Subject: Electric cargo tricycle for market and parcel rounds

Hello,

We hire out delivery cycles to market traders and small parcel firms. Our riders can't hold a loaded two-wheeler upright at every stop, so we want an electrically assisted cargo tricycle. We expect to take 300 a year.

The usual load is six rigid crates, 600 x 400 mm, in two stacks, 90 kg in all. The rider weighs up to 80 kg and wants to see the goods while riding. Crates are lifted in by hand all day, so the floor must be no higher than 200 mm, with at least 650 x 1,000 mm clear. The tricycle must stand by itself, braked, on a one-in-ten ramp while it is loaded.

With its wheels straight it must pass a 1.3 m gate, and it must fit a 2.7 m parking bay. It should turn round within a 10 m street and clear the road by 80 mm. Two people must be able to lift it over a step, so please keep it under 75 kg empty.

It must count as a pedal-assisted cycle: 250 W rated, with no assistance above 25 km/h. Our depots charge 36 V batteries, and a charge should last a 20 km round. It lives outdoors in rain and road salt. Tyres, chain, gears and brakes must be ordinary cycle parts that any repairer stocks.

We aim at a works cost of about 2,300 euros, drive included.

We assume you would use a general metalwork firm with the usual suppliers: foundries, forges, plastics moulders, machinists, sheet and tube shops, welders, platers and painters, and cycle wholesalers.

Regards,
Purchasing

The designer's answer:

**A floor below the axles**

The 200 mm floor settles most of the layout. Small cycle wheels are still about 500 mm across, so the floor can't lie over them or over an axle. It has to hang between two wheels. If those were the rear wheels, the load would sit behind the rider, out of sight, and the drive would have to reach two wheels with no shaft through the floor. I put the load in front, between two steered wheels, and drive the single rear wheel.

I size for 100 kg of load and a 90 kg rider, a little above the request. With the load at the middle of the deck, the front axle carries about 102 kg from it, 19 kg from the rider and 44 kg of the tricycle. That is about 83 kg a tyre, and I size the wheels' mountings for 85. Tyres of size 47-406 are rated at 70 to 90 kg, so I must buy from the top of that range, and the tyres set the payload.

The deck is 800 x 1,200 mm with its top at 180 mm. It is a frame of 19 x 38 x 2 mm steel box tube with four cross members, left open so that water and mud fall through. If all 100 kg stood at the middle of one 762 mm cross member in a 2 g bump, the moment would be 1,962 N x 0.762 m / 4 = 374 N m. On a section modulus of 1.9 cm³ that is about 200 MPa, and S355 yields at 355. The members stand at 236 mm centres, so a crate laid with its 600 mm side fore and aft always rests on two. One laid the other way must be placed over two.

**Steering without turning the load**

The cheapest steering would pivot the whole platform with its wheels. At 90 kg the load alone has an inertia of 90/12 x (1.2² + 0.8²) = 16 kg m², which the rider would swing at every correction. I keep the platform fixed and give each wheel its own kingpin.

Each wheel runs on a stub axle held from the inside, so a tyre can be changed with the wheel in place. The wheel's middle stands 93.5 mm outside its kingpin. The standing load of 834 N therefore makes 78 N m, which two rod ends 76.7 mm apart take as a couple of 1.0 kN. I choose rod ends over a pair of welded bearing heads because they screw in and out. Half a turn moves a ball 0.8 mm, which takes out welding distortion.

Braking loads them harder. A 0.5 g stop at 256 kg puts about 630 N on each front tyre, and the lower eye then sees 630 x 281.7 / 76.7 = 2.3 kN. At 40 mm from its sleeve that bends the 3/4 in shank to about 190 MPa, so I buy the heavy pattern in heat-treated steel of 900 MPa yield. Each sleeve is welded both to the 63.5 mm deep side upright and to the side gusset.

The stub axle is 42CrMo4, hardened and ground. At the inner bearing's shoulder, 45 mm from the wheel's middle, the standing stress is 834 x 45 / 482 = 78 MPa. A 2 g bump doubles it to 156 MPa, before the notch effect of the shoulder's corner.

A tie rod at axle height would cross the load space. Instead a post hangs from an arm on each knuckle, and two track rods run under the side members to a bell crank below the deck. A drag link joins the crank to an arm at the foot of the steerer. The crank's input lever is 106 mm against 75 mm on the steerer, so 45 degrees of handlebar gives about 27 degrees at the inner wheel and 23 at the outer. A pin in a slot stops the steering there, because the tyres come close to the platform. The axles lie 25 mm behind the kingpins, which returns the wheels to straight.

**A rear frame that can't lean**

A tricycle doesn't lean, so the rider pushes sideways in corners. At 0.25 g, 220 N acting 0.95 m above the road makes 210 N m, which one rear wheel can't resist. The frame must carry it forward as twist. Two 32 x 38 x 3 mm box tubes do this. Even if one took it all, its shear would be about 35 MPa. Gussets spread the twist from the head tube into the back of the platform.

The rider's weight also makes the frame sag at the head tube, by an estimated 540 N m in a 2 g bump with the load toward the back. The guard rail is welded to the head tube 375 mm above the rear member, so the two share it as a couple of 1.4 kN. The rail then does two jobs: it guards the crates and props the frame.

**Drive, brakes and the cost aim**

A motor at the cranks would use the gears on hills, but it needs its own frame mount and costs more. The cost aim decides for a geared 250 W hub motor in a bought 507 wheel, with a standard 68 mm bracket shell. Seven gears give 3.2 m a crank turn in the middle one. The battery is 36 V and 13 Ah, or 468 Wh, which allows 23 Wh/km over 20 km. It stands on a carrier over the rear wheel and slides out backward for charging.

All three wheels have 160 mm discs and cable calipers on the standard mount. One lever works both front brakes through a balance bar, the other the rear, and both levers have a parking pin.

**Making 300 a year**

Cast or forged knuckles would need tooling paid for by 600 pieces a year, and their fits would still have to be machined. I mill them from flat bar. The frame is sawn and coped stock tube with laser-cut gussets, MIG welded in a jig. Rails, stays, carrier hoops and handlebar come off a tube bender, so their bends need straights between them. The mudguard brackets and battery tray are laser-cut and folded. Closed tubes get 4 mm vents.

Headset seats, the sleeves' threads and the bracket shell's threads are cut after welding, since heat would move them. The frame is powder coated with its fits masked, and the steering parts are zinc plated. Headset, wheels, brakes, chain, saddle, lamps and electrics are bought.

Assembly starts with the coated frame. The crown race is pressed onto the steerer at the bench, then the headset, steerer, stem and controls go in. Next, on each side, come the rod ends, knuckle, track rod, wheel, brake and mudguard. Then the bell crank goes in, the track rods are bolted to it and the drag link is fitted, with toe set by the rods. The dock, rear mudguard, rear wheel and drive follow, and last the saddle, battery, controller and cables.

**Against the brief**

- Load of 90 kg and rider of 80 kg: static strength is met by these sums at 100 and 90 kg with the load spread. Fatigue of the frame's welds and the stub axles isn't shown; it must be worked out before release, then proved by a load test.
- Floor: met. It is 180 mm high and 780 x 1,173 mm clear. The two stacks of crates fit in front of the rider if they are laid across, taking 600 x 800 mm; when they meet at the deck's middle, each rests on two cross members. At full lock a mudguard swings over the edge and leaves at least 730 mm.
- Gate and bay: met, at 1,175 mm wide with the wheels straight and 2,410 mm long.
- Turning: met by calculation, at about 8.5 m over the deck's front corner; to be tested, as the tyres scrub.
- Road clearance, on unloaded tyres: met while a foot keeps the low pedal level, at 92 mm under the end of the crank, 95 mm under the pedal and 98 mm under the lowest steering bolt. Missed when a free pedal hangs on edge at the bottom, at 71 mm. The tyres' sag under load comes off all of these; it is to be measured, and the crank's end leaves 92 - 80 = 12 mm for it.
- Empty mass: 65.8 kg as modelled, which meets the limit; to be weighed with the stand and the deck's lengthwise bars added.
- Assistance: the motor is 250 W at 36 V; the 25 km/h cut-off is to be tested.
- The 20 km range, the ramp and weather resistance: to be tested.
- Ordinary cycle parts: met for chain, gears, brake discs and the tyres' sizes. Whether repairers stock those sizes in the higher rating that I need below must be settled with the cycle wholesalers. Missed for two brake parts, the twin-cable lever and the mirrored caliper of the left front wheel, which the depots must keep as spares.
- Cost: not costed; it must be added up from suppliers' prices before release. The hub motor, stock sections, standard cycle parts and absence of casting tools serve it.

The weak spots are my own trade-offs. The deck runs 625 mm ahead of the front axle and has no feet, so with no rider about 53 kg on its front edge tips it. A 100 kg load must have its centre at least 300 mm behind that edge on level ground, and more on a slope. Even at 300 mm, with the rider aboard, it puts about 92 kg on each front tyre, which is over the rating, so a heavy load belongs in the middle. Pushed to the very back, the same load puts up to about 119 kg on the rear tyre, above the usual rating for its size, and a 2 g bump then brings the rail's welds close to yield. With an empty deck the inner wheel lifts at about 0.28 g, so tight turns are for walking pace. The 93.5 mm wheel offset makes steering heavy at a standstill unless the front brakes are released. These limits go in the rider's handbook.

What I must do next isn't yet in the model that follows, and all of it holds up its release:

1. Fit a stand that folds down from the deck's front edge for loading and back when the tricycle rolls off, strong enough for a full load there.
2. Buy tyres rated for 100 kg of load at either end of the deck, and recheck the wheels' mountings and mudguards.
3. Strengthen the rail's welded joints and work out the rearmost load's 2 g bump again.
4. Lower the motor's cut-off speed by cornering tests with an empty deck, at a cost in time.
5. Weld two lengthwise bars into the deck, from its front member to its rear one, flush with the cross members' tops and clear of the steering linkage, so that a crate laid across always rests on both.
6. Fit 160 mm cranks, which bring the hanging pedal to 71 + 10 = 81 mm on unloaded tyres, and raise the bracket shell by the tyres' measured sag.
7. Ask Purchasing whether the two special brake parts may stay, as depot spares.

design.py (build123d, millimetres) builds the pieces and their assembly, and ends with product, the parts list, where each made piece names the folder of its shop programs. Its other words: bodies: what moves as one, the first standing still; joins: how the copies of a body hold; joints: a tree, each at 0 in the pose drawn; after: joints that move first; holds_by: the pair that keeps a setting, or hand, or load; loose: taken away before the rest moves; stops: copies that meet at the end of a range; loops: pins that close a linkage; couples: gears, screws, belts and cables; rolls: how it runs on the floor; cables: drawn only; order: each copy with the way it comes from, and how far; show: about six seconds of the product at work; comes_out: pulls right out; along: threaded on before the wire is fixed; seat: steadied by a rider; carries: the load of its use; yearly: how many are made in a year; spec: the ratings, loads, sizes and flows of such a product. Part 1 of 3:

FILE: design.py
"""Electric-assist cargo tricycle. It runs toward -y; the rider's right is -x, and copy 1 of a pair is the right one."""
from math import acos, asin, atan2, cos, degrees, pi, radians, sin, tan

from build123d import *


X, Y, Z, ZERO = Vector(1, 0, 0), Vector(0, 1, 0), Vector(0, 0, 1), Vector(0, 0, 0)
SIDES = (-1, 1)
UP = (Align.CENTER, Align.CENTER, Align.MIN)
FROM_X = (Align.MIN, Align.CENTER)


def polar(r, angle):
    return Vector(r * cos(radians(angle)), r * sin(radians(angle)))


# Stock
BOX_W, BOX_H, BOX_R, UPRIGHT_H = 19.05, 38.1, 2.5, 63.5
DECK_BOX, UPRIGHT_BOX = (BOX_W, BOX_H, 2, BOX_R), (BOX_W, UPRIGHT_H, 3, 3.5)  # width, height, wall, corner
FRAME_BOX, BRIDGE_BOX = (31.75, 38.1, 3, 4.5), (15.875, 15.875, 1.5, 2)
THIN, SHEET, PLATE, THICK = 2.28, 3.04, 4.76, 6.35
BEND_R, BEND_K = 3.5, 0.43
VENT_D, VENT_AT, REACH = 4, 300, 60  # tubes that welding closes have a vent

# Platform
WIDTH, DEPTH, DECK_Z, BAYS = 800, 1200, 180, 5
SIDE_X, END_Y = (WIDTH - BOX_W) / 2, (DEPTH - BOX_W) / 2
DECK_MID, DECK_LOW = DECK_Z - BOX_H / 2, DECK_Z - BOX_H
CROSS_Y = [END_Y * (2 * k / BAYS - 1) for k in range(1, BAYS)]
CROSS_HALF = WIDTH / 2 - BOX_W
DECK_GUSSET = 85
RAIL_D, RAIL_WALL, RAIL_R, RAIL_Z, RAIL_SLOPE = 22.225, 3, 50, 536, 67  # the rail props the head tube against the frame's sag
RAIL_X, RAIL_FOOT_Z = (WIDTH + RAIL_D) / 2, 146
REAR_UPRIGHT_X, UPRIGHT_X, UPRIGHT_SHORT = 341, (WIDTH + BOX_W) / 2, 6.5
TIE_D, TIE_X = 4, 24
LAMP_X, LAMP_Y, LAMP_Z, LAMP_RISE, LAMP_TAB_H = 450, -10, 493, 33, 18

# Head tube, with the seats of a 1 inch JIS threaded headset: cups 30.0, crown race 27.0, thread 1 in x 24, quill 22.2
HEAD_D, HEAD_WALL, HEAD_LOW, HEAD_TOP = 34.925, 3.5, 137, 784
CUP_D, CUP_SEAT, CUP_DEPTH, CUP_H, RACE_D, RACE_H, TPI_24 = 30, 29.97, 12, 10, 27, 5, 1.058
STEERER_D, STEERER_WALL, STEERER_LOW, STEERER_TOP, STEERER_THREAD, STEERER_CHAMFER = 25.4, 1.8, 105, 808, 30, 0.7
QUILL_BORE, QUILL_BORE_L = 22.25, 120
CROWN_D, CROWN_H, CROWN_BORE, TOP_RACE_H = 36, 6, 25.6, 7
HEAD = Vector(0, END_Y, 0)

# Knuckles: each turns on two rod ends, with its axle behind the kingpin
KING_X, KING_LOW, KING_D, KING_L, KING_THREAD, KING_HOLE = 463, 205, 12.7, 127, 31.75, 12.8  # the bolt is plain through both balls
KING_SHIM, KING_WASHER = 0.5, (13.5, 27, 2.5)  # the shim is picked to fill the gap
TRAIL, AXLE_Z = 25, 250
KNUCKLE_T, KNUCKLE_H, KNUCKLE_FRONT, KNUCKLE_L, RECESS_D, RECESS_H, BORE_CHAMFER = 31.75, 57.15, 34, 116, 32, 5, 1
ROD_ENDS = {8: (24, 9, 15.9, 12, 42, 25, 8, 1.25), KING_D: (44.5, 14.3, 28.6, 19.05, 73, 44.5, 19.05, 1.587)}  # head, its width, ball, its width, length, thread's length, size and pitch
KING_BALL_W, (EYE_THREAD, EYE_PITCH) = ROD_ENDS[KING_D][3], ROD_ENDS[KING_D][6:]
KNUCKLE_Z = KING_LOW + KING_BALL_W / 2
KING_Z = (KING_LOW, KING_LOW + KNUCKLE_H + KING_SHIM + KING_BALL_W)
# Each sleeve is welded at both ends, to the upright and to the side gusset, with land for a 3 mm fillet at the gusset
SLEEVE_D, SLEEVE_HOLE, SLEEVE_X, SLEEVE_L, SLEEVE_HEAD, EYE_NUT_H = 25.2, 25.4, 391, 32, 28, 10.7
ARM_D, ARM_L, ARM_Z, ARM_NOSE, POST_D = 22.225, 100, 255, 6, 20.637
SOCKET_D, SOCKET_L = 22.5, 18  # the arm stands in the knuckle, with land for a 4 mm fillet all round
BLOCK_T, BLOCK_H, BLOCK_Y, BLOCK_Z = 9.525, 19.05, (-22, 56), -26
BLOCK_SCREW, BLOCK_HOLE, BLOCK_HOLES = 10, 10.5, [(-10, BLOCK_Z), (44, BLOCK_Z)]  # from the axle: rearward, up

# Steering linkage, close under the deck: at full lock the inner wheel turns about 27 degrees and the outer 23
LOCK, ROD_Z, LEVER_Z, SPACER_H, BALL_SPACER = 45, 127, 121.5, 11, (12.7, 2.2)
BALL_W, BALL_WASHER = ROD_ENDS[8][3], (8.4, 24, 2)  # ISO 7093: wider than the ball, so that a worn rod end can't drop off
POST_Z, DRIVE_Z = ROD_Z + BALL_W / 2, HEAD_LOW - CUP_H - RACE_H - CROWN_H - THICK
PIVOT, DRIVE_R, INPUT_R, EYE_X, EYE_Y = Vector(0, -60, 0), 75, 106, 15, 80
SKEW = degrees(asin((DRIVE_R + INPUT_R) / (END_Y - PIVOT.Y)))  # both levers stand square to the drag link
DRIVE_EYE, INPUT_EYE = polar(DRIVE_R, -SKEW), polar(-INPUT_R, -SKEW)
LINK_D, LINK_WALL, LINK_TAP, LINK_SHORT = 12.7, 2.9, 22, 26
TRACK_ENDS = {s: (PIVOT + (s * EYE_X, EYE_Y, LEVER_Z + THICK + SPACER_H + BALL_W / 2), Vector(s * KING_X, -ARM_L, ROD_Z)) for s in SIDES}
DRAG_ENDS = (HEAD + DRIVE_EYE + Z * (DRIVE_Z + THICK + BALL_W / 2), PIVOT + INPUT_EYE + Z * (LEVER_Z - BALL_W / 2))  # on the drive arm, under the bell crank
TRACK_L, DRAG_L = [(b - a).length - 2 * LINK_SHORT for a, b in (TRACK_ENDS[1], DRAG_ENDS)]
STOP_D, STOP_R, STOP_LOW, STOP_PLAY = 12.7, 55, 107, 1.5
HUB_D, HUB_WALL, HUB_H = 28.575, 4.5, 36
SHOULDER_D, SHOULDER_L, SHOULDER_THREAD, SHOULDER_TAIL = 16, 40, 12, 18  # ISO 7379
BUSH_D, BUSH_BORE, BUSH_L, BUSH_FLANGE_D, BUSH_FLANGE_H = 20, 16.08, 39.7, 26, 2  # pressing in closes the bore by 0.05
PIVOT_LOW = LEVER_Z - BUSH_FLANGE_H
PIVOT_FOOT, PIVOT_TOE, PIVOT_WAIST = 140, 7, (40, 25)  # the pivot plate: half its seam, the depth of its toes, and where they join its nose

# Wheels: 406 rims in front; the rear one is 507
FRONT_BEAD, REAR_BEAD, TYRE_H, RIM_DEPTH, RIM_LIP, RIM_W, SPOKES = 203, 253.5, 47, 13, 6, 25, 36
TREADS = {FRONT_BEAD: 56, REAR_BEAD: 68}
FRONT_FLANGES, REAR_FLANGES = (25, -27, 25, 60, FRONT_BEAD), (66, -20, 30, 20, REAR_BEAD)  # spoke circle radius, two flanges, lacing angle, rim
# Brakes: six-bolt discs on a 44 circle. All three mounts are IS 2000 rear: holes 51 apart, 39.9 and 78.1 from the axle, their face 15.3 from the disc's seat
IS_NEAR, IS_FAR, IS_PITCH, IS_OFFSET, IS_HOLE = 39.9, 78.1, 51, 15.3, 6.4
IS_SPREAD = degrees(acos((IS_NEAR ** 2 + IS_FAR ** 2 - IS_PITCH ** 2) / (2 * IS_NEAR * IS_FAR)))
DISC_D, DISC_T, DISC_BORE, DISC_PCD, DISC_FACE = 160, 1.9, 34, 44, 45
DISC_GAP = IS_OFFSET - DISC_T
CALIPER_ANGLE, CALIPER_LUG, PAD_R, PAD_D, PAD_T, PAD_GAP = 10, 118, 70, 20, 6, 0.3
KNUCKLE_OUT = KING_X + KNUCKLE_T / 2
MOUNT_X = KNUCKLE_OUT + SHEET + BLOCK_T + PLATE
WHEEL_X = MOUNT_X + IS_OFFSET + DISC_FACE
BEARING_BORE, BEARING_D, BEARING_W, BEARING_SPAN = 17, 35, 10, 50  # 6003-2RS, with a rubber seal on each face
AXLE_X, AXLE_GRIP, AXLE_WASHER = KNUCKLE_OUT - RECESS_H, KNUCKLE_T - 2 * RECESS_H, (15, 28, 2.5)
AXLE_D, COLLAR_D, COLLAR_L = BEARING_BORE - 0.02, 21, WHEEL_X - DISC_FACE - AXLE_X
FLANGE_D, FLANGE_R, SEAT_R = 31, 4, 0.8  # the nut clamps this flange in the knuckle's recess, where it takes the wheel's moment
HUB_SPAN = COLLAR_L + 2 * BEARING_W + BEARING_SPAN
AXLE_END = HUB_SPAN - 0.6  # just short, so that its screw clamps the inner rings
AXLE_SEAT, AXLE_RELIEF, AXLE_TAIL, AXLE_THREAD, RELIEF_D, AXLE_TAP = 21, 24, 38.5, 14, 11.8, 22
DISTANCE_D, DISTANCE_WALL = 20.637, 1.7

# Front mudguards: they stand inboard of the tyres' middles, each on a fan-shaped bracket
GUARD_X, GUARD_R, GUARD_T, GUARD_FLAT, GUARD_SIDE_R, GUARD_SIDE = 524, 273, 1.5, 10, 20, 70
GUARD_FROM, GUARD_TO = 12, 128  # degrees up from the rear
FAN_MID, FAN_HALF, FAN_LEAN, FAN_LEAN_AT, TAB_R, TAB_W, TAB_L = 55, 35, 7, 50, 258, 26, 33
FAN_NECK, FAN_NECK_R = [(-5, 22), (70, 12)], (5, 20)  # the inside corners of its neck, from the axle, and their radii
GUARD_SCREWS = (FAN_MID - FAN_HALF, FAN_MID + FAN_HALF)
GUARD_SPACER, GUARD_SPACER_H = (9.525, 2.1), GUARD_R - GUARD_T - TAB_R - 0.04
# A P-clip holds each front brake's housing off its bracket's edge, so that its loop turns with the wheel, clear of the spokes
FAN_CLIP, FAN_CLIP_HOLE, HOUSING_D = Vector(94, 28), 5.5, 5  # its screw, from the axle: rearward, up
LOOP_AT, LOOP_R = Vector(133, 70), 50

# Rear frame: a tricycle doesn't lean, so two box tubes and a thick seat tube twist the rider's side load forward
BB, REAR = Vector(0, 1050, 275), Vector(0, 1510, REAR_BEAD + TYRE_H)
SHELL_D, SHELL_BORE, SHELL_W, SHELL_THREAD, SHELL_TAP = 47.625, 33.734, 68, 34.8, 18  # 1.37 in x 24, left-handed on the chain side
MAIN_Z, TOP_Z = 215, 495
SEAT_D, SEAT_WALL, SEAT_L, SEAT_ANGLE, SLIT_W, SLIT_L = 38.1, 3.7, 425, 72, 3.175, 35
SEAT_POST_D, CLAMP_D, CLAMP_L, CLAMP_CONE = 30.9, 34.9, 38, 3  # for a 30.9 post and a 34.9 clamp
SEAT_WAY = Vector(0, *tuple(polar(1, SEAT_ANGLE))[:2])
MAIN_WAY = BB - HEAD - Z * MAIN_Z
TOP_L = BB.Y + (TOP_Z - BB.Z) / tan(radians(SEAT_ANGLE)) - END_Y
REAR_SPACING, STAY_WALL, STAY_R, SLOT_W, SLOT_L, STAY_LAND = 135, 2, 60, 6.6, 25, 5  # each stay is slotted over its dropout
DROP_X, DROP_OUT = (REAR_SPACING + THICK) / 2, REAR_SPACING / 2 + THICK
STAY_FOOT, STAY_TOP = BB - REAR, BB + SEAT_WAY * 320 - REAR
# A stay: its way from the axle, its diameter, and its path (along that way, outward). The seat stays end above the chain's upper run
CHAIN_STAY = (STAY_FOOT, 22.225, [Vector(50, DROP_X), Vector(200, DROP_X), Vector(STAY_FOOT.length - 75, 19), Vector(STAY_FOOT.length - 21, 19)])
SEAT_STAY = (STAY_TOP, 19.05, [Vector(80, DROP_X), Vector(220, DROP_X), Vector(STAY_TOP.length - 9, 9)])
STAY_ANGLES = [degrees(atan2(way.Z, way.Y)) % 360 for way in (STAY_FOOT, STAY_TOP)]
AXLE_SLOT, TORQUE_PEG = 25, 16  # the axle leaves so many degrees ahead of straight down; the torque washer's peg, above the axle
MOTOR_AXLE_L, MOTOR_LEAD_D, NUT_X, NUT_FLANGE_H = 200, 7, DROP_OUT + 3, 2
CAP_D, CAP_WALL, CAP_FLATS = 24, 2, 17.92  # a cap covers each axle nut and the axle's end; its gripping ribs are drawn as plain flats
HANGER, HANGER_R, B_STOP_R, B_STOP = Vector(8, -28), 8.5, 14.5, -60  # standard derailleur hanger: eye M10 x 1, and the face on which the B screw bears
REAR_GUARD_R, REAR_GUARD_FROM, REAR_GUARD_TO, REAR_GUARD_SCREWS = GUARD_R + REAR_BEAD - FRONT_BEAD, 35, 188, [*STAY_ANGLES, 90]
BRIDGE_R = REAR_GUARD_R + BRIDGE_BOX[1] / 2
RACK_D, RACK_WALL, RACK_R, RACK_L, RACK_LEAN, RACK_FOOT = 9.525, 1.5, 35, 432, 12, (13, 28)
RACK_TOP = REAR.Z + RACK_FOOT[1] + RACK_L * cos(radians(RACK_LEAN)) + RACK_D / 2
TRAY_L, TRAY_H, TRAY_Z, TRAY_HOLES, KEY = 380, 17, REAR.Z + REAR_GUARD_R + GUARD_SPACER_H, (60, 300), Vector(69, -155, 32)
DOCK_HOLES = [ZERO, *[place.position for place in GridLocations(*TRAY_HOLES, 2, 2)]]  # the middle one takes the mudguard's screw
CLIP_D, CLIP_BORE, CLIP_W, CLIP_T, CLIP_REACH = 10, 3, 12, 1.2, 14  # P-clips under the dock's right screws hold the tail lamp's lead clear of the tray's edges
CLIP_HOLES, CLIP_EYE = [hole for hole in DOCK_HOLES if hole.X < 0], Vector(-CLIP_REACH, 0, -CLIP_D / 2)
STRUT_Z, STRUT_DROP = TRAY_Z - RACK_D / 2, 20  # the strut bends down to the seat tube's full wall, below the clamp's seat and slit
STRUT_FOOT, STRUT_KNEE = BB + SEAT_WAY * (STRUT_Z - STRUT_DROP - BB.Z) / SEAT_WAY.Z, Vector(150, 0, STRUT_DROP)
BATTERY_W, BATTERY_H, DOCK_FRONT, DOCK_BACK, BATTERY_END = 130, 72, -185, -125, 185
LOCK_BOLT, LOCK_BOLT_D, LOCK_BOLT_L, LOCK_THROW = Vector(0, -110, 8), 8, 11, 6  # the key draws it out of the battery
CONTROLLER_Y, CONTROLLER_Z, CONTROLLER_HOLES = 960, TOP_Z + FRAME_BOX[1] / 2 + SHEET, (64, 130)
SADDLE_Z, SADDLE_RAIL_X, SADDLE_BOLT_Y, CRADLE_H = 750, 22, 24, 16
SEAT_POST_L, SEAT_POST_HEAD, SEAT_POST_IN = 350, 50, 100  # the post, its head, and the least that must stay in the tube
SEAT_BORE, SEAT_BORE_L = 30.97, 304

# Drive: 34 teeth to a seven-speed freewheel, 3.2 m a crank turn in the middle gear
CRANK_L, CRANK_ANGLE, CRANK_OUT, SQUARE, SPINDLE_HALF = 170, 125, 90, 12.7, 61
PEDAL_W, PEDAL_MID, PEDAL_TILTS = 64, 60, (45, 0)  # thread 9/16 in x 20, left-handed on the left
CHAIN_PITCH, CHAIN_X, RING_TEETH, COGS, COG_STEP, IN_GEAR = 12.7, 45, 34, (28, 24, 22, 20, 18, 16, 14), 5, 3
DERAILLEUR_OUT, PULLEY_R, PULLEYS = 90, 18, [(0, -78), (15, -136)]

# Handlebar: 22.2 seats for the grips and controls
BAR = HEAD + (0, 55, 977)
BAR_D, BAR_WALL, BAR_MID, BAR_ARM, BAR_R, BAR_SWEEP, BAR_RISE = 22.225, 3, 95, 222, 150, 20, 10
GRIP_L, GRIP_BORE, LEVER_AT, LEVER_ROLL, LEVER_PIN, LEVER_PULL, DISPLAY_X, DISPLAY_TILT = 105, 21.5, 114, 20, (1, 41), 18, 35, 35
TWIN_CABLES = (-4, 4)
SHIFTER_AT, BUTTONS_AT, BELL_AT = (157, 92), (134, -85), (176, -90)  # from the bar's end, and rolled down
QUILL_D, QUILL_LOW, STEM_LOW, STEM_TOP, STEM_LID, STEM_SCREW_Z, STEM_JAW = 22.16, 725, 945, 994, 5, 17, 15.5
STRAP_SCREW_Y, STRAP_H = 17, 8.5

# Copes and cross holes: a point on the axis, its direction, the diameter
VENT = [(Vector(VENT_AT, 0, -REACH), Z, VENT_D)]
REAR_COPES = [(ZERO, Z, HEAD_D)]
REAR_UPRIGHT_COPES = [(X * (RAIL_Z - DECK_Z), Z, RAIL_D)]
SIDE_UPRIGHT_COPES = [(Vector(RAIL_Z - DECK_LOW, RAIL_X - UPRIGHT_X, 0), Z, RAIL_D)]
SLEEVE_HOLES = [(X * (z - DECK_LOW), Y, SLEEVE_HOLE) for z in KING_Z]
POST_COPES = [(X * (ARM_Z - POST_Z), Y, ARM_D)]
SHELL_COPES = [(ZERO, Y, SHELL_D)]
SEAT_DRAIN = [(X * 32, Z, 6.5)]
MAIN_COPES = [(ZERO, Vector(MAIN_WAY.Z, 0, MAIN_WAY.Y).normalized(), HEAD_D), (X * MAIN_WAY.length, Y, SHELL_D)]
TOP_COPES = [(ZERO, Z, HEAD_D), (X * TOP_L, Vector(SEAT_WAY.Y, 0, SEAT_WAY.Z), SEAT_D)]
CHAIN_STAY_COPES, CHAIN_STAY_DRAIN = [(X * STAY_FOOT.length, Y, SHELL_D)], [(CHAIN_STAY[2][-1] - X * 14, Z, VENT_D)]
SEAT_STAY_COPES = {s: [(X * STAY_TOP.length, X.rotate(Axis.Y, -s * SEAT_WAY.get_angle(STAY_TOP)), SEAT_D)] for s in SIDES}
STRUT_COPES = [(ZERO, Vector(SEAT_WAY.Y, 0, SEAT_WAY.Z), SEAT_D)]

# Where each straight tube is sawn, along its x
REAR_ENDS, SEAT_ENDS, MAIN_ENDS, TOP_ENDS = (12, SIDE_X), (14, SEAT_L), (5, MAIN_WAY.length - 14), (7, TOP_L - 5)
REAR_UPRIGHT_L, SIDE_UPRIGHT_L = RAIL_Z - DECK_Z - UPRIGHT_SHORT, RAIL_Z - DECK_LOW - UPRIGHT_SHORT
POST_L, POST_TAP = ARM_Z - POST_Z - 5, 22
STRUT_PATH = [STRUT_KNEE.normalized() * 15, STRUT_KNEE, STRUT_KNEE + X * 56]


def at(origin, z=Z, x=None):
    return Plane(Vector(origin), x_dir=x, z_dir=z).location


def rod(a, b, d):
    return Solid.make_cylinder(d / 2, (Vector(b) - a).length, Plane(Vector(a), z_dir=Vector(b) - a))


def bores(holes):
    return [rod(point - way * REACH, point + way * REACH, d) for point, way, d in holes]


def revolved(*profile):
    """A round piece about z, from the corners (r, z) of its half section; a third number rounds that corner."""
    with BuildPart() as p:
        with BuildSketch(Plane.XZ) as s:
            Polygon(*[corner[:2] for corner in profile], align=None)
            for r, z, radius in [corner for corner in profile if len(corner) == 3]:
                fillet(s.vertices().sort_by_distance((r, z))[0], radius)
        revolve(axis=Axis.Z)
    return p.part


def box_tube(start, end, mitres=(0, 0), holes=(), section=DECK_BOX):
    w, h, wall, r = section
    with BuildPart() as p:
        with BuildSketch(Plane.YZ.offset(start - w)):
            RectangleRounded(w, h, r)
            RectangleRounded(w - 2 * wall, h - 2 * wall, r - wall, mode=Mode.SUBTRACT)
        extrude(amount=end - start + 2 * w)
        for x, mitre, keep in zip((start, end), mitres, (Keep.TOP, Keep.BOTTOM)):
            split(bisect_by=Plane(X * x, z_dir=polar(1, -mitre)), keep=keep)
        for cutter in bores(holes):
            add(cutter, mode=Mode.SUBTRACT)
    return p.part


def round_tube(d, wall, points, radius=0, holes=()):
    """A tube along the points, bent to the radius at each corner."""
    with BuildPart() as p:
        with BuildLine() as path:
            FilletPolyline(*points, radius=radius) if radius else Line(*points)
        with BuildSketch(Plane(points[0], z_dir=points[1] - points[0])):
            Circle(d / 2)
            Circle(d / 2 - wall, mode=Mode.SUBTRACT)
        sweep(path=path.line)
        for cutter in bores(holes):
            add(cutter, mode=Mode.SUBTRACT)
    return p.part


def allowance(angle):
    return radians(angle) * (BEND_R + BEND_K * SHEET)


def setback(angle):
    """From the middle of a bend to its outer corner, in the flat."""
    return (BEND_R + SHEET) * tan(radians(angle / 2)) - allowance(angle) / 2


def folded(flat, bends):
    """Folds a blank up at each bend: a point on the line, the way to the flange, the angle."""
    for point, way, angle in bends:
        start = Plane(point - way * allowance(angle) / 2, z_dir=way)
        axis = Axis(start.origin + Z * (SHEET + BEND_R), way.cross(Z))
        base = flat.split(start, Keep.BOTTOM)
        flange = flat.split(start.offset(allowance(angle)), Keep.TOP).translate(-way * allowance(angle))
        flat = base + Solid.revolve(base.faces().sort_by(Axis(ZERO, way))[-1], angle, axis) + flange.rotate(axis, angle)
    return flat


# ---- Platform


def make_front_member():
    return box_tube(-SIDE_X, SIDE_X, (45, -45))


def make_side_member():
    return box_tube(-END_Y, END_Y, (45, -45), VENT)


def make_cross_member():
    return box_tube(-CROSS_HALF, CROSS_HALF, holes=VENT)

def make_rear_member():
    return box_tube(*REAR_ENDS, (0, -45), REAR_COPES)


def make_rear_upright():
    return box_tube(0, REAR_UPRIGHT_L, holes=REAR_UPRIGHT_COPES + VENT)


def make_side_upright():
    return box_tube(0, SIDE_UPRIGHT_L, holes=SIDE_UPRIGHT_COPES + SLEEVE_HOLES, section=UPRIGHT_BOX)


def rail_path(side):
    foot = Vector(side * RAIL_X, CROSS_Y[0] - END_Y, RAIL_FOOT_Z - RAIL_Z)
    return [X * side * 14, X * foot.X, Vector(foot.X, foot.Y - foot.Z / tan(radians(RAIL_SLOPE)), 0), foot]


def make_rail(side):
    return round_tube(RAIL_D, RAIL_WALL, rail_path(side), RAIL_R, REAR_COPES)


def make_deck_gusset():
    with BuildPart() as p:
        with BuildSketch():
            Polygon((0, 8), (8, 0), (DECK_GUSSET, 0), (DECK_GUSSET, 5), (5, DECK_GUSSET), (0, DECK_GUSSET), align=None)
        extrude(amount=SHEET / 2, both=True)
    return p.part


def make_lower_gusset():
    inner, outer = HEAD_D / 2, REAR_UPRIGHT_X - BOX_H / 2
    with BuildPart() as p:
        with BuildSketch():
            with BuildLine():
                Polyline((inner, 152), (inner, 27), (47, 0), (outer, 0), (outer, 27))
                ThreePointArc((outer, 27), (169, 51), (inner, 152))
            make_face()
            with Locations((TIE_X, 74), (TIE_X, 109), (166, 40)):
                Circle(TIE_D / 2, mode=Mode.SUBTRACT)
            with Locations((86, 50)):
                SlotOverall(62, TIE_D, mode=Mode.SUBTRACT)
        extrude(amount=SHEET / 2, both=True)
    return p.part


def make_upper_gusset():
    inner, outer, low = (HEAD_D ** 2 - RAIL_D ** 2) ** 0.5 / 2, 133, -161
    with BuildPart() as p:
        with BuildSketch() as s:
            with BuildLine():
                Polyline((46, low), (inner, low), (inner, 1), (outer, 1), (outer, -43))
                ThreePointArc((outer, -43), (72, -79), (46, low))
            make_face()
            fillet(s.vertices().sort_by_distance((outer, -43))[0], 10)
            with Locations((TIE_X - 4, -62), (TIE_X - 4, -112)):
                Circle(TIE_D / 2, mode=Mode.SUBTRACT)
        extrude(amount=SHEET / 2, both=True)
    return p.part


def make_side_gusset():
    base, toe, top = 210, 10, 155
    with BuildPart() as p:
        with BuildSketch():
            with BuildLine():
                Polyline((0, 0), (base, 0), (base, toe))
                ThreePointArc((base, toe), (100, 56), (UPRIGHT_H / 2, top))
                Line((UPRIGHT_H / 2, top), (0, top))
                mirror(about=Plane.YZ)
            make_face()
            with Locations(*[(0, z - DECK_Z) for z in KING_Z]):
                Circle(SLEEVE_HOLE / 2, mode=Mode.SUBTRACT)
        extrude(amount=SHEET / 2, both=True)
    return p.part


def sleeve_profile():
    r, shoulder = SLEEVE_D / 2, UPRIGHT_X + BOX_W / 2 - SLEEVE_X
    return [(r - 0.5, 0), (r, -0.5), (r, -shoulder), (SLEEVE_HEAD / 2, -shoulder), (SLEEVE_HEAD / 2, -SLEEVE_L)]


def make_sleeve():
    return revolved((EYE_THREAD / 2, 0), *sleeve_profile(), (EYE_THREAD / 2, -SLEEVE_L))


def make_lamp_tab():
    with BuildPart() as p:
        with BuildSketch():
            RectangleRounded(20, LAMP_TAB_H, 3)
            Rectangle(LAMP_X - UPRIGHT_X - BOX_W / 2, LAMP_TAB_H, align=(Align.MAX, Align.CENTER))
            Circle(5.5 / 2, mode=Mode.SUBTRACT)
        extrude(amount=SHEET / 2, both=True)
    return p.part


def make_pivot_plate():
    """Its long, slender toes spread the linkage's moment along the cross member's thin wall."""
    root = CROSS_Y[1] + BOX_W / 2 - PIVOT.Y
    half = [(PIVOT_FOOT, root), (PIVOT_FOOT, root + PIVOT_TOE), (PIVOT_WAIST[0], root + PIVOT_WAIST[1]), (18, 20)]
    with BuildPart() as p:
        with BuildSketch() as s:
            Polygon(*half, *[(-x, y) for x, y in half[::-1]], align=None)
            fillet(s.vertices().sort_by(Axis.Y)[-4:], 12)
            Circle(SHOULDER_THREAD / 2 + 0.1, mode=Mode.SUBTRACT)
        extrude(amount=THICK)
    return p.part


def make_stop_pin():
    with BuildPart() as p:
        Cylinder(STOP_D / 2, DECK_LOW - STOP_LOW, align=UP)
    return p.part


# ---- Rear frame


def make_head_tube():
    length = HEAD_TOP - HEAD_LOW
    with BuildPart() as p:
        add(round_tube(HEAD_D, HEAD_WALL, [ZERO, Z * length]))
        with Locations(ZERO, at(Z * length, -Z)):  # each seat ends in the drill's cone
            add(revolved((0, 0), (CUP_SEAT / 2, 0), (CUP_SEAT / 2, CUP_DEPTH), (0, CUP_DEPTH + 0.3 * CUP_SEAT)), mode=Mode.SUBTRACT)
    return p.part


def make_main_tube():
    return box_tube(*MAIN_ENDS, holes=MAIN_COPES + VENT, section=FRAME_BOX)


def make_top_tube():
    return box_tube(*TOP_ENDS, holes=TOP_COPES + VENT, section=FRAME_BOX)


def clamp_profile():
    return [(CLAMP_D / 2, 0), (CLAMP_D / 2, -CLAMP_L), (SEAT_D / 2, -CLAMP_L - CLAMP_CONE)]


def make_seat_tube():
    with BuildPart() as p:
        add(round_tube(SEAT_D, SEAT_WALL, [X * x for x in SEAT_ENDS], holes=SHELL_COPES + SEAT_DRAIN))
        add(rod(X * SEAT_L, X * (SEAT_L - SEAT_BORE_L), SEAT_BORE), mode=Mode.SUBTRACT)
        add(at(X * SEAT_L, X) * revolved(*clamp_profile(), (SEAT_D, -CLAMP_L - CLAMP_CONE), (SEAT_D, 0)), mode=Mode.SUBTRACT)
        with BuildSketch(), Locations((SEAT_L, 0)):
            SlotCenterToCenter(2 * SLIT_L, SLIT_W)
        extrude(amount=SEAT_D, mode=Mode.SUBTRACT)
    return p.part


def make_bracket_shell():
    with BuildPart() as p:
        add(round_tube(SHELL_D, (SHELL_D - SHELL_BORE) / 2, [Z * s * SHELL_W / 2 for s in SIDES]))
        with Locations(*[Z * s * (SHELL_W - SHELL_TAP) / 2 for s in SIDES]):
            Cylinder(SHELL_THREAD / 2, SHELL_TAP, mode=Mode.SUBTRACT)
    return p.part


def make_stay(stay, holes):
    """It is welded along both sides of its slot, on both faces of the dropout."""
    _, d, path = stay
    with BuildPart() as p:
        add(round_tube(d, STAY_WALL, path, STAY_R, holes))
        with BuildSketch(), Locations(path[0]):
            SlotCenterToCenter(2 * SLOT_L, SLOT_W)
        extrude(amount=d, both=True, mode=Mode.SUBTRACT)
    return p.part


def bridge_cuts(stay):
    """A bridge's half length, its copes to both stays, and the hole for the mudguard's screw."""
    _, d, (_, a, b, *_) = stay
    way = (b - a).normalized()
    half = a.Y + (BRIDGE_R - a.X) * way.Y / way.X
    return half - 3, [*[(X * s * half, Vector(s * way.Y, 0, way.X), d) for s in SIDES], (ZERO, Z, 5.5)]


def make_bridge(stay):
    half, holes = bridge_cuts(stay)
    return box_tube(-half, half, holes=holes, section=BRIDGE_BOX)


def caliper_holes(angle=CALIPER_ANGLE, hand=1):
    return [polar(IS_NEAR, angle), polar(IS_FAR, angle + hand * IS_SPREAD)]


def make_dropout(side):
    """It fills the slots of both stays. The left one carries the caliper, the right one the derailleur."""
    near, far = caliper_holes()
    stays = [polar(path[0].X + SLOT_L, angle) + polar(d / 2 + STAY_LAND, angle + turn) for (_, d, path), angle in zip((SEAT_STAY, CHAIN_STAY), STAY_ANGLES[::-1]) for turn in (-90, 90)]
    caliper = [(18, -22), near + (11, -6), far + (12, -2), far + (3, 12)]
    hanger = [(-6, -33), HANGER + polar(B_STOP_R, B_STOP - 30), HANGER + polar(B_STOP_R, B_STOP), HANGER, HANGER + X * (HANGER_R - 1), (26, -6)]
    with BuildPart() as p:
        with BuildSketch():
            Polygon(*stays, (-20, -22), *(caliper if side > 0 else hanger), (26, 52), (-24, 52), align=None)
            if side > 0:
                with Locations(near, far):
                    Circle(IS_HOLE / 2, mode=Mode.SUBTRACT)
            else:
                with Locations(HANGER):
                    Circle(HANGER_R)
                    Circle(10 / 2, mode=Mode.SUBTRACT)
            with Locations(Rot(Z=-AXLE_SLOT) * Pos(0, 6)):
                RectangleRounded(10.2, 50, 2, align=(Align.CENTER, Align.MAX), mode=Mode.SUBTRACT)
            with Locations(polar(TORQUE_PEG, 90 - AXLE_SLOT)):
                Circle(6.5 / 2, mode=Mode.SUBTRACT)
        extrude(amount=THICK / 2, both=True)
    return p.part


def rack_path():
    x = DROP_OUT + RACK_D / 2
    return [Vector(-x, 0, 0), Vector(-x, 0, RACK_L), Vector(x, 0, RACK_L), Vector(x, 0, 0)]


def make_rack_hoop():
    return round_tube(RACK_D, RACK_WALL, rack_path(), RACK_R)


def make_rack_strut():
    with BuildPart() as p:
        with BuildLine() as path:
            FilletPolyline(*STRUT_PATH, radius=RACK_R)
        with BuildSketch(Plane(STRUT_PATH[0], z_dir=STRUT_KNEE)):
            Circle(RACK_D / 2)
        sweep(path=path.line)
        add(bores(STRUT_COPES), mode=Mode.SUBTRACT)
    return p.part


def make_rack_top():
    with BuildPart() as p:
        with BuildSketch():
            RectangleRounded(90, 290, 20)
            with GridLocations(38, 0, 2, 1):
                SlotOverall(180, 24, rotation=90, mode=Mode.SUBTRACT)
        extrude(amount=THIN)
    return p.part


def tray_bends():
    return [(X * s * (DROP_OUT - setback(90)), X * s, 90) for s in SIDES]


def tray_blank():
    with BuildPart() as p:
        with BuildSketch():
            RectangleRounded(2 * (DROP_OUT + TRAY_H - 2 * setback(90)), TRAY_L, 8)
            with Locations(*DOCK_HOLES):
                Circle(5.5 / 2, mode=Mode.SUBTRACT)
        extrude(amount=SHEET)
    return p.part


def make_battery_tray():
    return folded(tray_blank(), tray_bends())


def make_controller_plate():
    with BuildPart() as p:
        with BuildSketch():
            RectangleRounded(84, 150, 8)
            with GridLocations(*CONTROLLER_HOLES, 2, 2):
                Circle(5.5 / 2, mode=Mode.SUBTRACT)
        extrude(amount=SHEET)
    return p.part


# ---- Steering


def make_steerer():  # its lower end stays open to drain
    with BuildPart() as p:
        add(round_tube(STEERER_D, STEERER_WALL, [ZERO, Z * (STEERER_TOP - STEERER_LOW)]))
        chamfer(p.edges().group_by(Axis.Z)[-1].sort_by(SortBy.RADIUS)[-1], STEERER_CHAMFER)
        with Locations(Z * (STEERER_TOP - STEERER_LOW)):
            Hole(QUILL_BORE / 2, QUILL_BORE_L)
    return p.part


def crown_profile():
    seat, top = RACE_D / 2 + 0.04, CROWN_H + RACE_H
    return [(seat - 0.2, top), (seat, top - 0.6), (seat, CROWN_H), (CROWN_D / 2, CROWN_H), (CROWN_D / 2, 0)]


def make_crown():
    return revolved((CROWN_BORE / 2, 0), (CROWN_BORE / 2, CROWN_H + RACE_H), *crown_profile())


def make_drive_arm():
    """The ends of its slot meet the stop pin at full lock."""
    half = LOCK - degrees(STOP_PLAY / STOP_R)
    with BuildPart() as p:
        with BuildSketch():
            with BuildLine(mode=Mode.PRIVATE) as slot:
                CenterArc((0, 0), STOP_R, 180 - half, 2 * half)
            SlotArc(slot.edge(), 32)
            Polygon((0, 0), polar(STOP_R, 180 - half), polar(STOP_R, 180), polar(STOP_R, 180 + half), align=None)
            Circle(28)
            SlotCenterPoint(DRIVE_EYE / 2, DRIVE_EYE, 22)
            SlotArc(slot.edge(), STOP_D + 2 * STOP_PLAY, mode=Mode.SUBTRACT)
            Circle(STEERER_D / 2 + 0.1, mode=Mode.SUBTRACT)
            with Locations(DRIVE_EYE):
                Circle(8.2 / 2, mode=Mode.SUBTRACT)
        extrude(amount=THICK)
    return p.part


def make_bell_crank():
    eyes = [(s * EYE_X, EYE_Y) for s in SIDES]
    with BuildPart() as p:
        with BuildSketch():
            Circle(24)
            SlotCenterPoint(INPUT_EYE / 2, INPUT_EYE, 26)
            SlotCenterPoint((0, EYE_Y), eyes[1], 26)
            Rectangle(2 * EYE_X + 6, EYE_Y, align=(Align.CENTER, Align.MIN))
            Circle(HUB_D / 2 + 0.1, mode=Mode.SUBTRACT)
            with Locations(INPUT_EYE, *eyes):
                Circle(8.2 / 2, mode=Mode.SUBTRACT)
        extrude(amount=THICK)
    return p.part


def make_crank_hub():
    return round_tube(HUB_D, (HUB_D - BUSH_D) / 2, [ZERO, Z * HUB_H])


def bush_profile():
    r = BUSH_D / 2 + 0.03
    return [(r - 0.3, BUSH_L), (r, BUSH_L - 1), (r, BUSH_FLANGE_H), (BUSH_FLANGE_D / 2, BUSH_FLANGE_H), (BUSH_FLANGE_D / 2, 0)]


def make_pivot_bush():
    return revolved((BUSH_BORE / 2, 0), (BUSH_BORE / 2, BUSH_L), *bush_profile())


def make_link(length):
    """Its far thread is left-handed, so that turning it sets the toe."""
    with BuildPart() as p:
        add(round_tube(LINK_D, LINK_WALL, [ZERO, X * length]))
        add([rod(ZERO, X * LINK_TAP, 8), rod(X * length, X * (length - LINK_TAP), 8)], mode=Mode.SUBTRACT)
    return p.part


def make_ball_spacer():
    return round_tube(*BALL_SPACER, [ZERO, Z * SPACER_H])


def make_knuckle():
    """Its origin is on the kingpin, at the axle's height. With a recess in each face, it serves on either side."""
    bore = BEARING_BORE / 2
    half = [(bore, AXLE_GRIP / 2 - BORE_CHAMFER), (bore + BORE_CHAMFER, AXLE_GRIP / 2), (RECESS_D / 2, AXLE_GRIP / 2), (RECESS_D / 2, KNUCKLE_T), (0, KNUCKLE_T)]
    with BuildPart() as p:
        with Locations((0, -KNUCKLE_FRONT, KNUCKLE_Z - AXLE_Z)):
            Box(KNUCKLE_T, KNUCKLE_L, KNUCKLE_H, align=(Align.CENTER, Align.MIN, Align.MIN))
        Hole(KING_HOLE / 2)
        add(at(Y * TRAIL, X) * revolved(*half, *[(r, -z) for r, z in half[::-1]]), mode=Mode.SUBTRACT)
        with BuildSketch(Plane.YZ), Locations((TRAIL, 0)):
            with Locations(*BLOCK_HOLES):
                Circle(BLOCK_SCREW / 2)
            with Locations(caliper_holes()[0]):  # for the key of the caliper's screw
                Circle(KING_HOLE / 2)
        extrude(amount=KNUCKLE_T, both=True, mode=Mode.SUBTRACT)
        with Locations(at((0, -KNUCKLE_FRONT, ARM_Z - AXLE_Z), -Y)):
            Hole(SOCKET_D / 2, SOCKET_L)
    return p.part


def make_steering_arm():
    length = ARM_L + ARM_NOSE - KNUCKLE_FRONT + SOCKET_L
    with BuildPart() as p:
        add(rod(ZERO, X * (length + ARM_D), ARM_D))
        split(bisect_by=Plane(X * length, z_dir=polar(1, 45)), keep=Keep.BOTTOM)
    return p.part


def make_drop_post():
    with BuildPart() as p:
        add(rod(ZERO, X * POST_L, POST_D))
        add([*bores(POST_COPES), rod(ZERO, X * POST_TAP, 8), rod(ZERO, X * (POST_TAP + 5), 6.8)], mode=Mode.SUBTRACT)
    return p.part


def axle_profiles(grinding=0):
    """The wheel's end and the knuckle's end, each from its tip to the flange."""
    r, collar, thread = AXLE_D / 2 + grinding, COLLAR_D / 2, AXLE_THREAD / 2
    return ([(r - 0.5, AXLE_END), (r, AXLE_END - 1), (r, COLLAR_L), (collar, COLLAR_L), (collar, RECESS_H, FLANGE_R), (FLANGE_D / 2, RECESS_H), (FLANGE_D / 2, 0)],
            [(thread - 1, -AXLE_TAIL), (thread, 1 - AXLE_TAIL), (thread, -AXLE_SEAT), (r - 0.5, -AXLE_SEAT), (r, 0.5 - AXLE_SEAT), (r, 0, SEAT_R - grinding)])


def make_stub_axle():
    outer, inner = axle_profiles()
    with BuildPart() as p:
        add(revolved((0, AXLE_END), *outer, *inner[::-1], (0, -AXLE_TAIL)))
        add(round_tube(AXLE_D, (AXLE_D - RELIEF_D) / 2, [Z * -AXLE_RELIEF, Z * -AXLE_SEAT]), mode=Mode.SUBTRACT)
        with Locations(Z * AXLE_END):
            Hole(10 / 2, AXLE_TAP)
            Hole(8.5 / 2, AXLE_TAP + 5)
    return p.part


def make_bearing_spacer():
    return round_tube(DISTANCE_D, DISTANCE_WALL, [ZERO, Z * BEARING_SPAN])


def make_caliper_block():
    with BuildPart() as p:
        with BuildSketch():
            with Locations((BLOCK_Y[0], BLOCK_Z)):
                Rectangle(BLOCK_Y[1] - BLOCK_Y[0], BLOCK_H, align=FROM_X)
            with Locations(*BLOCK_HOLES):
                Circle(BLOCK_HOLE / 2, mode=Mode.SUBTRACT)
        extrude(amount=BLOCK_T / 2, both=True)
    return p.part

def make_caliper_plate():
    near, far = caliper_holes()
    with BuildPart() as p:
        with BuildSketch() as s:
            Polygon(*[(y, BLOCK_Z - 12) for y in BLOCK_Y], far + (12, 7), far + (-6, 13), (BLOCK_Y[0], 12), align=None)
            fillet(s.vertices(), 9)
            Circle(COLLAR_D / 2 + 0.5, mode=Mode.SUBTRACT)
            with Locations(*BLOCK_HOLES):
                Circle(BLOCK_HOLE / 2, mode=Mode.SUBTRACT)
            with Locations(near, far):
                Circle(IS_HOLE / 2, mode=Mode.SUBTRACT)
        extrude(amount=PLATE / 2, both=True)
    return p.part


def fan_bends(side):
    """Two tabs, each square to its radius once the fan leans outward, and then the lean. The right bracket's y points down."""
    along, across = polar(1, side * FAN_MID), polar(1, side * (FAN_MID + 90))
    c, lean = cos(radians(FAN_HALF)), radians(FAN_LEAN)
    angle, bends = degrees(acos(c * sin(lean))), []
    for s in SIDES:
        way = along * c * cos(lean) + across * s * sin(radians(FAN_HALF))
        corner = (TAB_R - (FAN_LEAN_AT + setback(FAN_LEAN)) * c + (FAN_LEAN_AT - setback(FAN_LEAN)) * c * cos(lean)) / way.length
        bends.append((way.normalized() * (corner - setback(angle)), way.normalized(), angle))
    return [*bends, (along * FAN_LEAN_AT, along, FAN_LEAN)]


def fan_holes(side):
    return [(polar(TAB_R, side * a) + Z * (GUARD_X - KNUCKLE_OUT), polar(1, side * a), 5.5) for a in GUARD_SCREWS]


def fan_blank(side):
    rear, top = [[point + way * out + Z.cross(way) * s * TAB_W / 2 for out, s in ((-14, -1), (TAB_L, -1), (TAB_L, 1), (-14, 1))] for point, way, _ in fan_bends(1)[:2]]
    with BuildPart() as p:
        with BuildSketch() as s:
            with BuildLine():
                Polyline(*top, (-5, 45), FAN_NECK[0], (BLOCK_Y[0], 22), *[(y, BLOCK_Z - 11) for y in BLOCK_Y], FAN_NECK[1], *rear)
                ThreePointArc(rear[-1], polar(225, FAN_MID), top[0])
            make_face()
            for corner, radius in zip(FAN_NECK, FAN_NECK_R):
                fillet(s.vertices().sort_by_distance(corner)[0], radius)
            Circle(RECESS_D / 2, mode=Mode.SUBTRACT)
            with Locations(*BLOCK_HOLES):
                Circle(BLOCK_HOLE / 2, mode=Mode.SUBTRACT)
            with Locations(*caliper_holes()):  # for the caliper's screws
                Circle(KING_HOLE / 2, mode=Mode.SUBTRACT)
            with Locations(FAN_CLIP):
                Circle(FAN_CLIP_HOLE / 2, mode=Mode.SUBTRACT)
        extrude(amount=SHEET)
    return p.part if side > 0 else p.part.mirror(Plane.XZ)


def make_mudguard_bracket(side):
    with BuildPart() as p:
        add(folded(fan_blank(side), fan_bends(side)))
        add(bores(fan_holes(side)), mode=Mode.SUBTRACT)
    return p.part


def make_mudguard_spacer():
    return round_tube(*GUARD_SPACER, [ZERO, Z * GUARD_SPACER_H])


def bar_way(side):
    sweep_, rise = radians(BAR_SWEEP), radians(BAR_RISE)
    return Vector(side * cos(sweep_), sin(sweep_) * cos(rise), sin(sweep_) * sin(rise))


def bar_path():
    return [-X * BAR_MID + bar_way(-1) * BAR_ARM, -X * BAR_MID, X * BAR_MID, X * BAR_MID + bar_way(1) * BAR_ARM]


def make_handlebar():
    return round_tube(BAR_D, BAR_WALL, bar_path(), BAR_R)


# ---- Bought cycle parts; their insides are left undrawn


def make_rod_end(d):
    head, width, ball, _, length, _, shank, _ = ROD_ENDS[d]
    with BuildPart() as p:
        Cylinder(head / 2, width)
        fillet(p.edges().filter_by(GeomType.CIRCLE), 2)
        add(rod(X * (head / 2 - 1.5), X * length, shank))
        Sphere(ball / 2 + 0.02, mode=Mode.SUBTRACT)
    return p.part


def make_rod_end_ball(d):
    ball, width = ROD_ENDS[d][2:4]
    with BuildPart() as p:
        Sphere(ball / 2)
        Box(ball + 2, ball + 2, width, mode=Mode.INTERSECT)
        Hole(d / 2 + 0.02)
    return p.part


def make_rail_plug():  # its ribs, which take up the tube's tolerance, are drawn as a plain shank
    r = RAIL_D / 2 - RAIL_WALL + 0.04
    return revolved((0, -3), (RAIL_D / 2 - 1.5, -3), (RAIL_D / 2, -1.5), (RAIL_D / 2, 0), (r, 0), (r, 8), (r - 1, 13), (r - 2.5, 13), (r - 2.5, 0), (0, 0))


def make_headset_cup():
    r = CUP_D / 2
    return revolved((13.3, 10), (r, 10), (r, 0), (18, 0), (20, -3), (20, -CUP_H), (16.54, -CUP_H), (16.54, -6), (13.3, -6))


def make_headset_race(bore, height):
    return revolved((bore / 2, 0), (17, 0), (20, height - 3), (20, height - 0.3), (16.5, height - 0.3), (16.5, height + 4), (bore / 2, height + 4))


def make_headset_nut():
    with BuildPart() as p:
        with BuildSketch():
            RegularPolygon(16, 8, major_radius=False)
            Circle(STEERER_D / 2, mode=Mode.SUBTRACT)
        extrude(amount=8)
    return p.part


def make_quill(keep):
    """The quill, or the wedge that its bolt draws up the slant."""
    with BuildPart() as p:
        Cylinder(QUILL_D / 2, STEM_TOP - QUILL_LOW - STEM_LID, align=UP)
        Hole(9 / 2 if keep == Keep.TOP else 8 / 2)
        split(bisect_by=Plane(Z * 22, z_dir=(0, 3, 2)), keep=keep)
    return p.part


def stem_jaw():
    with BuildPart() as p:
        with BuildSketch(Plane.XZ.offset(-0.5)):
            RectangleRounded(28, 48, 10)
        extrude(amount=0.5 - STEM_JAW)
        add(rod(X * -20, X * 20, BAR_D - 0.02), mode=Mode.SUBTRACT)
    return p.part


def stem_screw_holes(d):
    return [rod((0, -16, s * STEM_SCREW_Z), (0, 16, s * STEM_SCREW_Z), d) for s in SIDES]


def make_stem_head():
    back = END_Y - BAR.Y
    with BuildPart() as p:
        add(stem_jaw(), rotation=(0, 0, 180))
        add([rod((0, back, STEM_LOW - BAR.Z), (0, back, STEM_TOP - BAR.Z), 29), rod((0, back, 0), (0, -14, 0), 22)])
        add([rod((0, back, -50), (0, back, STEM_TOP - STEM_LID - BAR.Z), QUILL_D - 0.04), rod((0, back, 0), (0, back, 50), 8.5), *stem_screw_holes(6)], mode=Mode.SUBTRACT)
    return p.part


def make_stem_cap():
    with BuildPart() as p:
        add(stem_jaw())
        add(stem_screw_holes(6.4), mode=Mode.SUBTRACT)
    return p.part


def collar(bore, width, screw):
    """A slit ring about x, with a pinch screw along z on its -y side."""
    y = pinch(bore, screw).Y
    with BuildPart() as p:
        add(rod(X * -width / 2, X * width / 2, bore + 7))
        with Locations((0, y + 1.5, 0)):
            Box(width - 2, 2 * screw + 4, 3 * screw)
            Box(width, 2 * screw + 8, 1.5, mode=Mode.SUBTRACT)
        add([rod(X * -width, X * width, bore - 0.02), rod((0, y, -20), (0, y, 0), screw), rod((0, y, 0), (0, y, 20), screw + 0.4)], mode=Mode.SUBTRACT)
    return p.part


def pinch(bore, screw):
    return Vector(0, -bore / 2 - screw - 2, 1.5 * screw)


def make_grip():
    ribs = [corner for z, r in ((20, 15.5), (40, 16.5), (60, 16.5), (80, 15.5)) for corner in ((r, z - 1), (r - 1, z), (r, z + 1))]
    return revolved((0, -3), (15, -3), (17, -1), (17, 3), (15, 6), *ribs, (14.5, GRIP_L), (GRIP_BORE / 2, GRIP_L), (GRIP_BORE / 2, 0), (0, 0))


def make_lever_body(cables):
    with BuildPart() as p:
        add(collar(BAR_D, 14, 4))
        with BuildSketch() as s:
            Polygon((-6, 12.5), (6, 12.5), (10, 32), (10, 49), (-8, 54), (-44, 51), (-44, 37), (-18, 31), (-6, 21), align=None)
            fillet(s.vertices().filter_by_position(Axis.Y, 20, 60), 4)
        extrude(amount=8, both=True)
        with Locations((-14, 31)):
            Box(30, 30, 8.2, align=(Align.MIN, Align.MIN, Align.CENTER), mode=Mode.SUBTRACT)
        add([rod((*LEVER_PIN, -9), (*LEVER_PIN, 9), 6), rod((-24, 44, -12), (-24, 44, 12), 7), *[rod((-58, 44, z), (-42, 44, z), 7) for z in cables]])  # pivot, parking pin, adjusters
    return p.part


def make_lever_blade():
    tip = Vector(92, 70)
    with BuildPart() as p:
        with BuildSketch():
            with BuildLine():
                Polyline(tip + (0, 4), (50, 72), (38, 68), (22, 55), (-14, 52), (-14, 45), (-6, 35), (6, 33), (28, 46), (44, 61), (54, 64), tip - (0, 4), close=True)
            make_face()
            with Locations(LEVER_PIN):
                Circle(6.1 / 2, mode=Mode.SUBTRACT)
        extrude(amount=4, both=True)
        with Locations(tip):
            Sphere(6.5)
    return p.part


def make_shifter():
    with BuildPart() as p:
        add(collar(BAR_D, 10, 4))
        add([rod((0, 13, 0), (0, 28, 0), 9), rod((-36, 33, 0), (0, 33, 0), 8), rod((0, 40, 0), (38, 40, 16), 7)])
        add(revolved((0, 26), (20, 26), (22, 29), (22, 42), (15, 50), (0, 52)), rotation=(-90, 0, 0))
    return p.part


def make_bell():
    with BuildPart() as p:
        add(collar(BAR_D, 12, 4))
        add(revolved((0, 13), (5, 13), (5, 19), (18, 19), (18, 29), (15, 35), (8, 38), (0, 39)), rotation=(-90, 0, 0))
        add(rod((0, 17, 0), (0, 17, 26), 5))
    return p.part


def make_button_pad():
    with BuildPart() as p:
        add(collar(BAR_D, 16, 4))
        with BuildSketch(Plane.XZ.offset(-13)), Locations((-5, 0)):
            RectangleRounded(28, 40, 5)
        extrude(amount=-17)
        add([rod((-5, 29, z), (-5, 32, z), 9) for z in (-12, 0, 12)])
    return p.part


def make_display_strap(screw=4.4):
    with BuildPart() as p:
        add(rod(X * -5, X * 5, 31))
        with Locations((0, 0, -0.5)):
            Box(9, 43, 2 * STRAP_H - 1)
            Box(12, 50, 20, align=UP, mode=Mode.SUBTRACT)
        add([rod(X * -6, X * 6, BAR_D - 0.02), *[rod((0, s * STRAP_SCREW_Y, -STRAP_H), (0, s * STRAP_SCREW_Y, 0), screw) for s in SIDES]], mode=Mode.SUBTRACT)
        add([rod((0, s * STRAP_SCREW_Y, -20), (0, s * STRAP_SCREW_Y, -STRAP_H), 7.6) for s in SIDES], mode=Mode.SUBTRACT)
    return p.part


def display_face():
    return Plane((0, 5, 33), x_dir=X, z_dir=(0, cos(radians(DISPLAY_TILT)), sin(radians(DISPLAY_TILT))))


def make_display():
    with BuildPart() as p:
        with BuildSketch(display_face()):
            RectangleRounded(60, 86, 6, align=(Align.CENTER, Align.MAX))
        extrude(amount=8, both=True)
        fillet(p.edges().filter_by(GeomType.CIRCLE), 2)
        with Locations((0, -9, 38)):
            Box(2 * DISPLAY_X + 6, 16, 14)
        for s in SIDES:
            add(make_display_strap(4).rotate(Axis.X, 180).translate(X * s * DISPLAY_X))
            add(rod((s * DISPLAY_X, -2, 13), (s * (DISPLAY_X - 3), -8, 36), 8))
    return p.part


def make_screen():
    with BuildPart() as p:
        with BuildSketch(display_face().offset(8)), Locations((0, -46)):
            RectangleRounded(48, 64, 3)
        extrude(amount=1)
    return p.part


def make_lamp():
    with BuildPart() as p:
        with Locations((0, LAMP_RISE)):
            add(revolved((0, -22), (10, -20), (16, -12), (18, 0), (18, 14), (20, 15), (20, 24), (14, 24), (14, 22), (16, 22), (16, 20), (0, 20)))
            add(rod((-23, 0, 10), (23, 0, 10), 13))  # side windows
        with BuildSketch(), Locations((0, 5)):
            RectangleRounded(14, 26, 3)
        extrude(amount=10)
        with BuildSketch(Plane.XY.offset(10)):
            RectangleRounded(38, 24, 7)
        extrude(amount=8)
        add([make_reflector(35, 21).translate(Z * 15), make_reflector(33, 19).translate(Z * 16)], mode=Mode.SUBTRACT)
        with Locations((0, LAMP_TAB_H / 2 + 0.05, -3)):  # a ledge on the tab keeps it from turning
            Box(14, 4, 4, align=(Align.CENTER, Align.MIN, Align.MIN))
        add(rod(ZERO, Z * 11, 5), mode=Mode.SUBTRACT)
    return p.part


def make_lens():
    return revolved((0, 0), (15.98, 0), (15.98, 2), (13.9, 2), (13.9, 3.5), (9, 5), (0, 6))


def make_reflector(length, width):
    with BuildPart() as p:
        with BuildSketch():
            RectangleRounded(length, width, width / 4)
        extrude(amount=2)
    return p.part


def make_tail_lamp():
    with BuildPart() as p:
        with BuildSketch():
            RectangleRounded(80, 30, 8)
        extrude(amount=18)
        add([make_reflector(76, 26).translate(Z * 15), make_reflector(74, 24).translate(Z * 16), rod(ZERO, Z * 11, 5)], mode=Mode.SUBTRACT)
    return p.part


def spoke(flanges, k):
    radius, *places, lacing, bead = flanges
    angle, lead = 360 * k / SPOKES, SIDES[k // 2 % 2]
    return polar(radius, angle + lead * lacing) + Z * (places[k % 2] + 2 * lead), polar(bead - RIM_DEPTH + 2, angle)


def laced(hub, flanges, disc_face, inward):  # the stainless spokes are one piece with their hub
    with BuildPart() as p:
        add([hub, *[rod(*spoke(flanges, k), 2) for k in range(SPOKES)]])
        Cylinder(flanges[-1] - RIM_DEPTH, 200, mode=Mode.INTERSECT)
        add([rod(polar(DISC_PCD / 2, a) + Z * disc_face, polar(DISC_PCD / 2, a) + Z * (disc_face + 9.5 * inward), 5) for a in range(0, 360, 60)], mode=Mode.SUBTRACT)
    return p.part


def flange(flanges, k, barrel):
    r, z = flanges[0] + 4.5, flanges[k]
    return [(barrel, z - 4), (r, z - 4), (r, z + 4), (barrel, z + 4)]
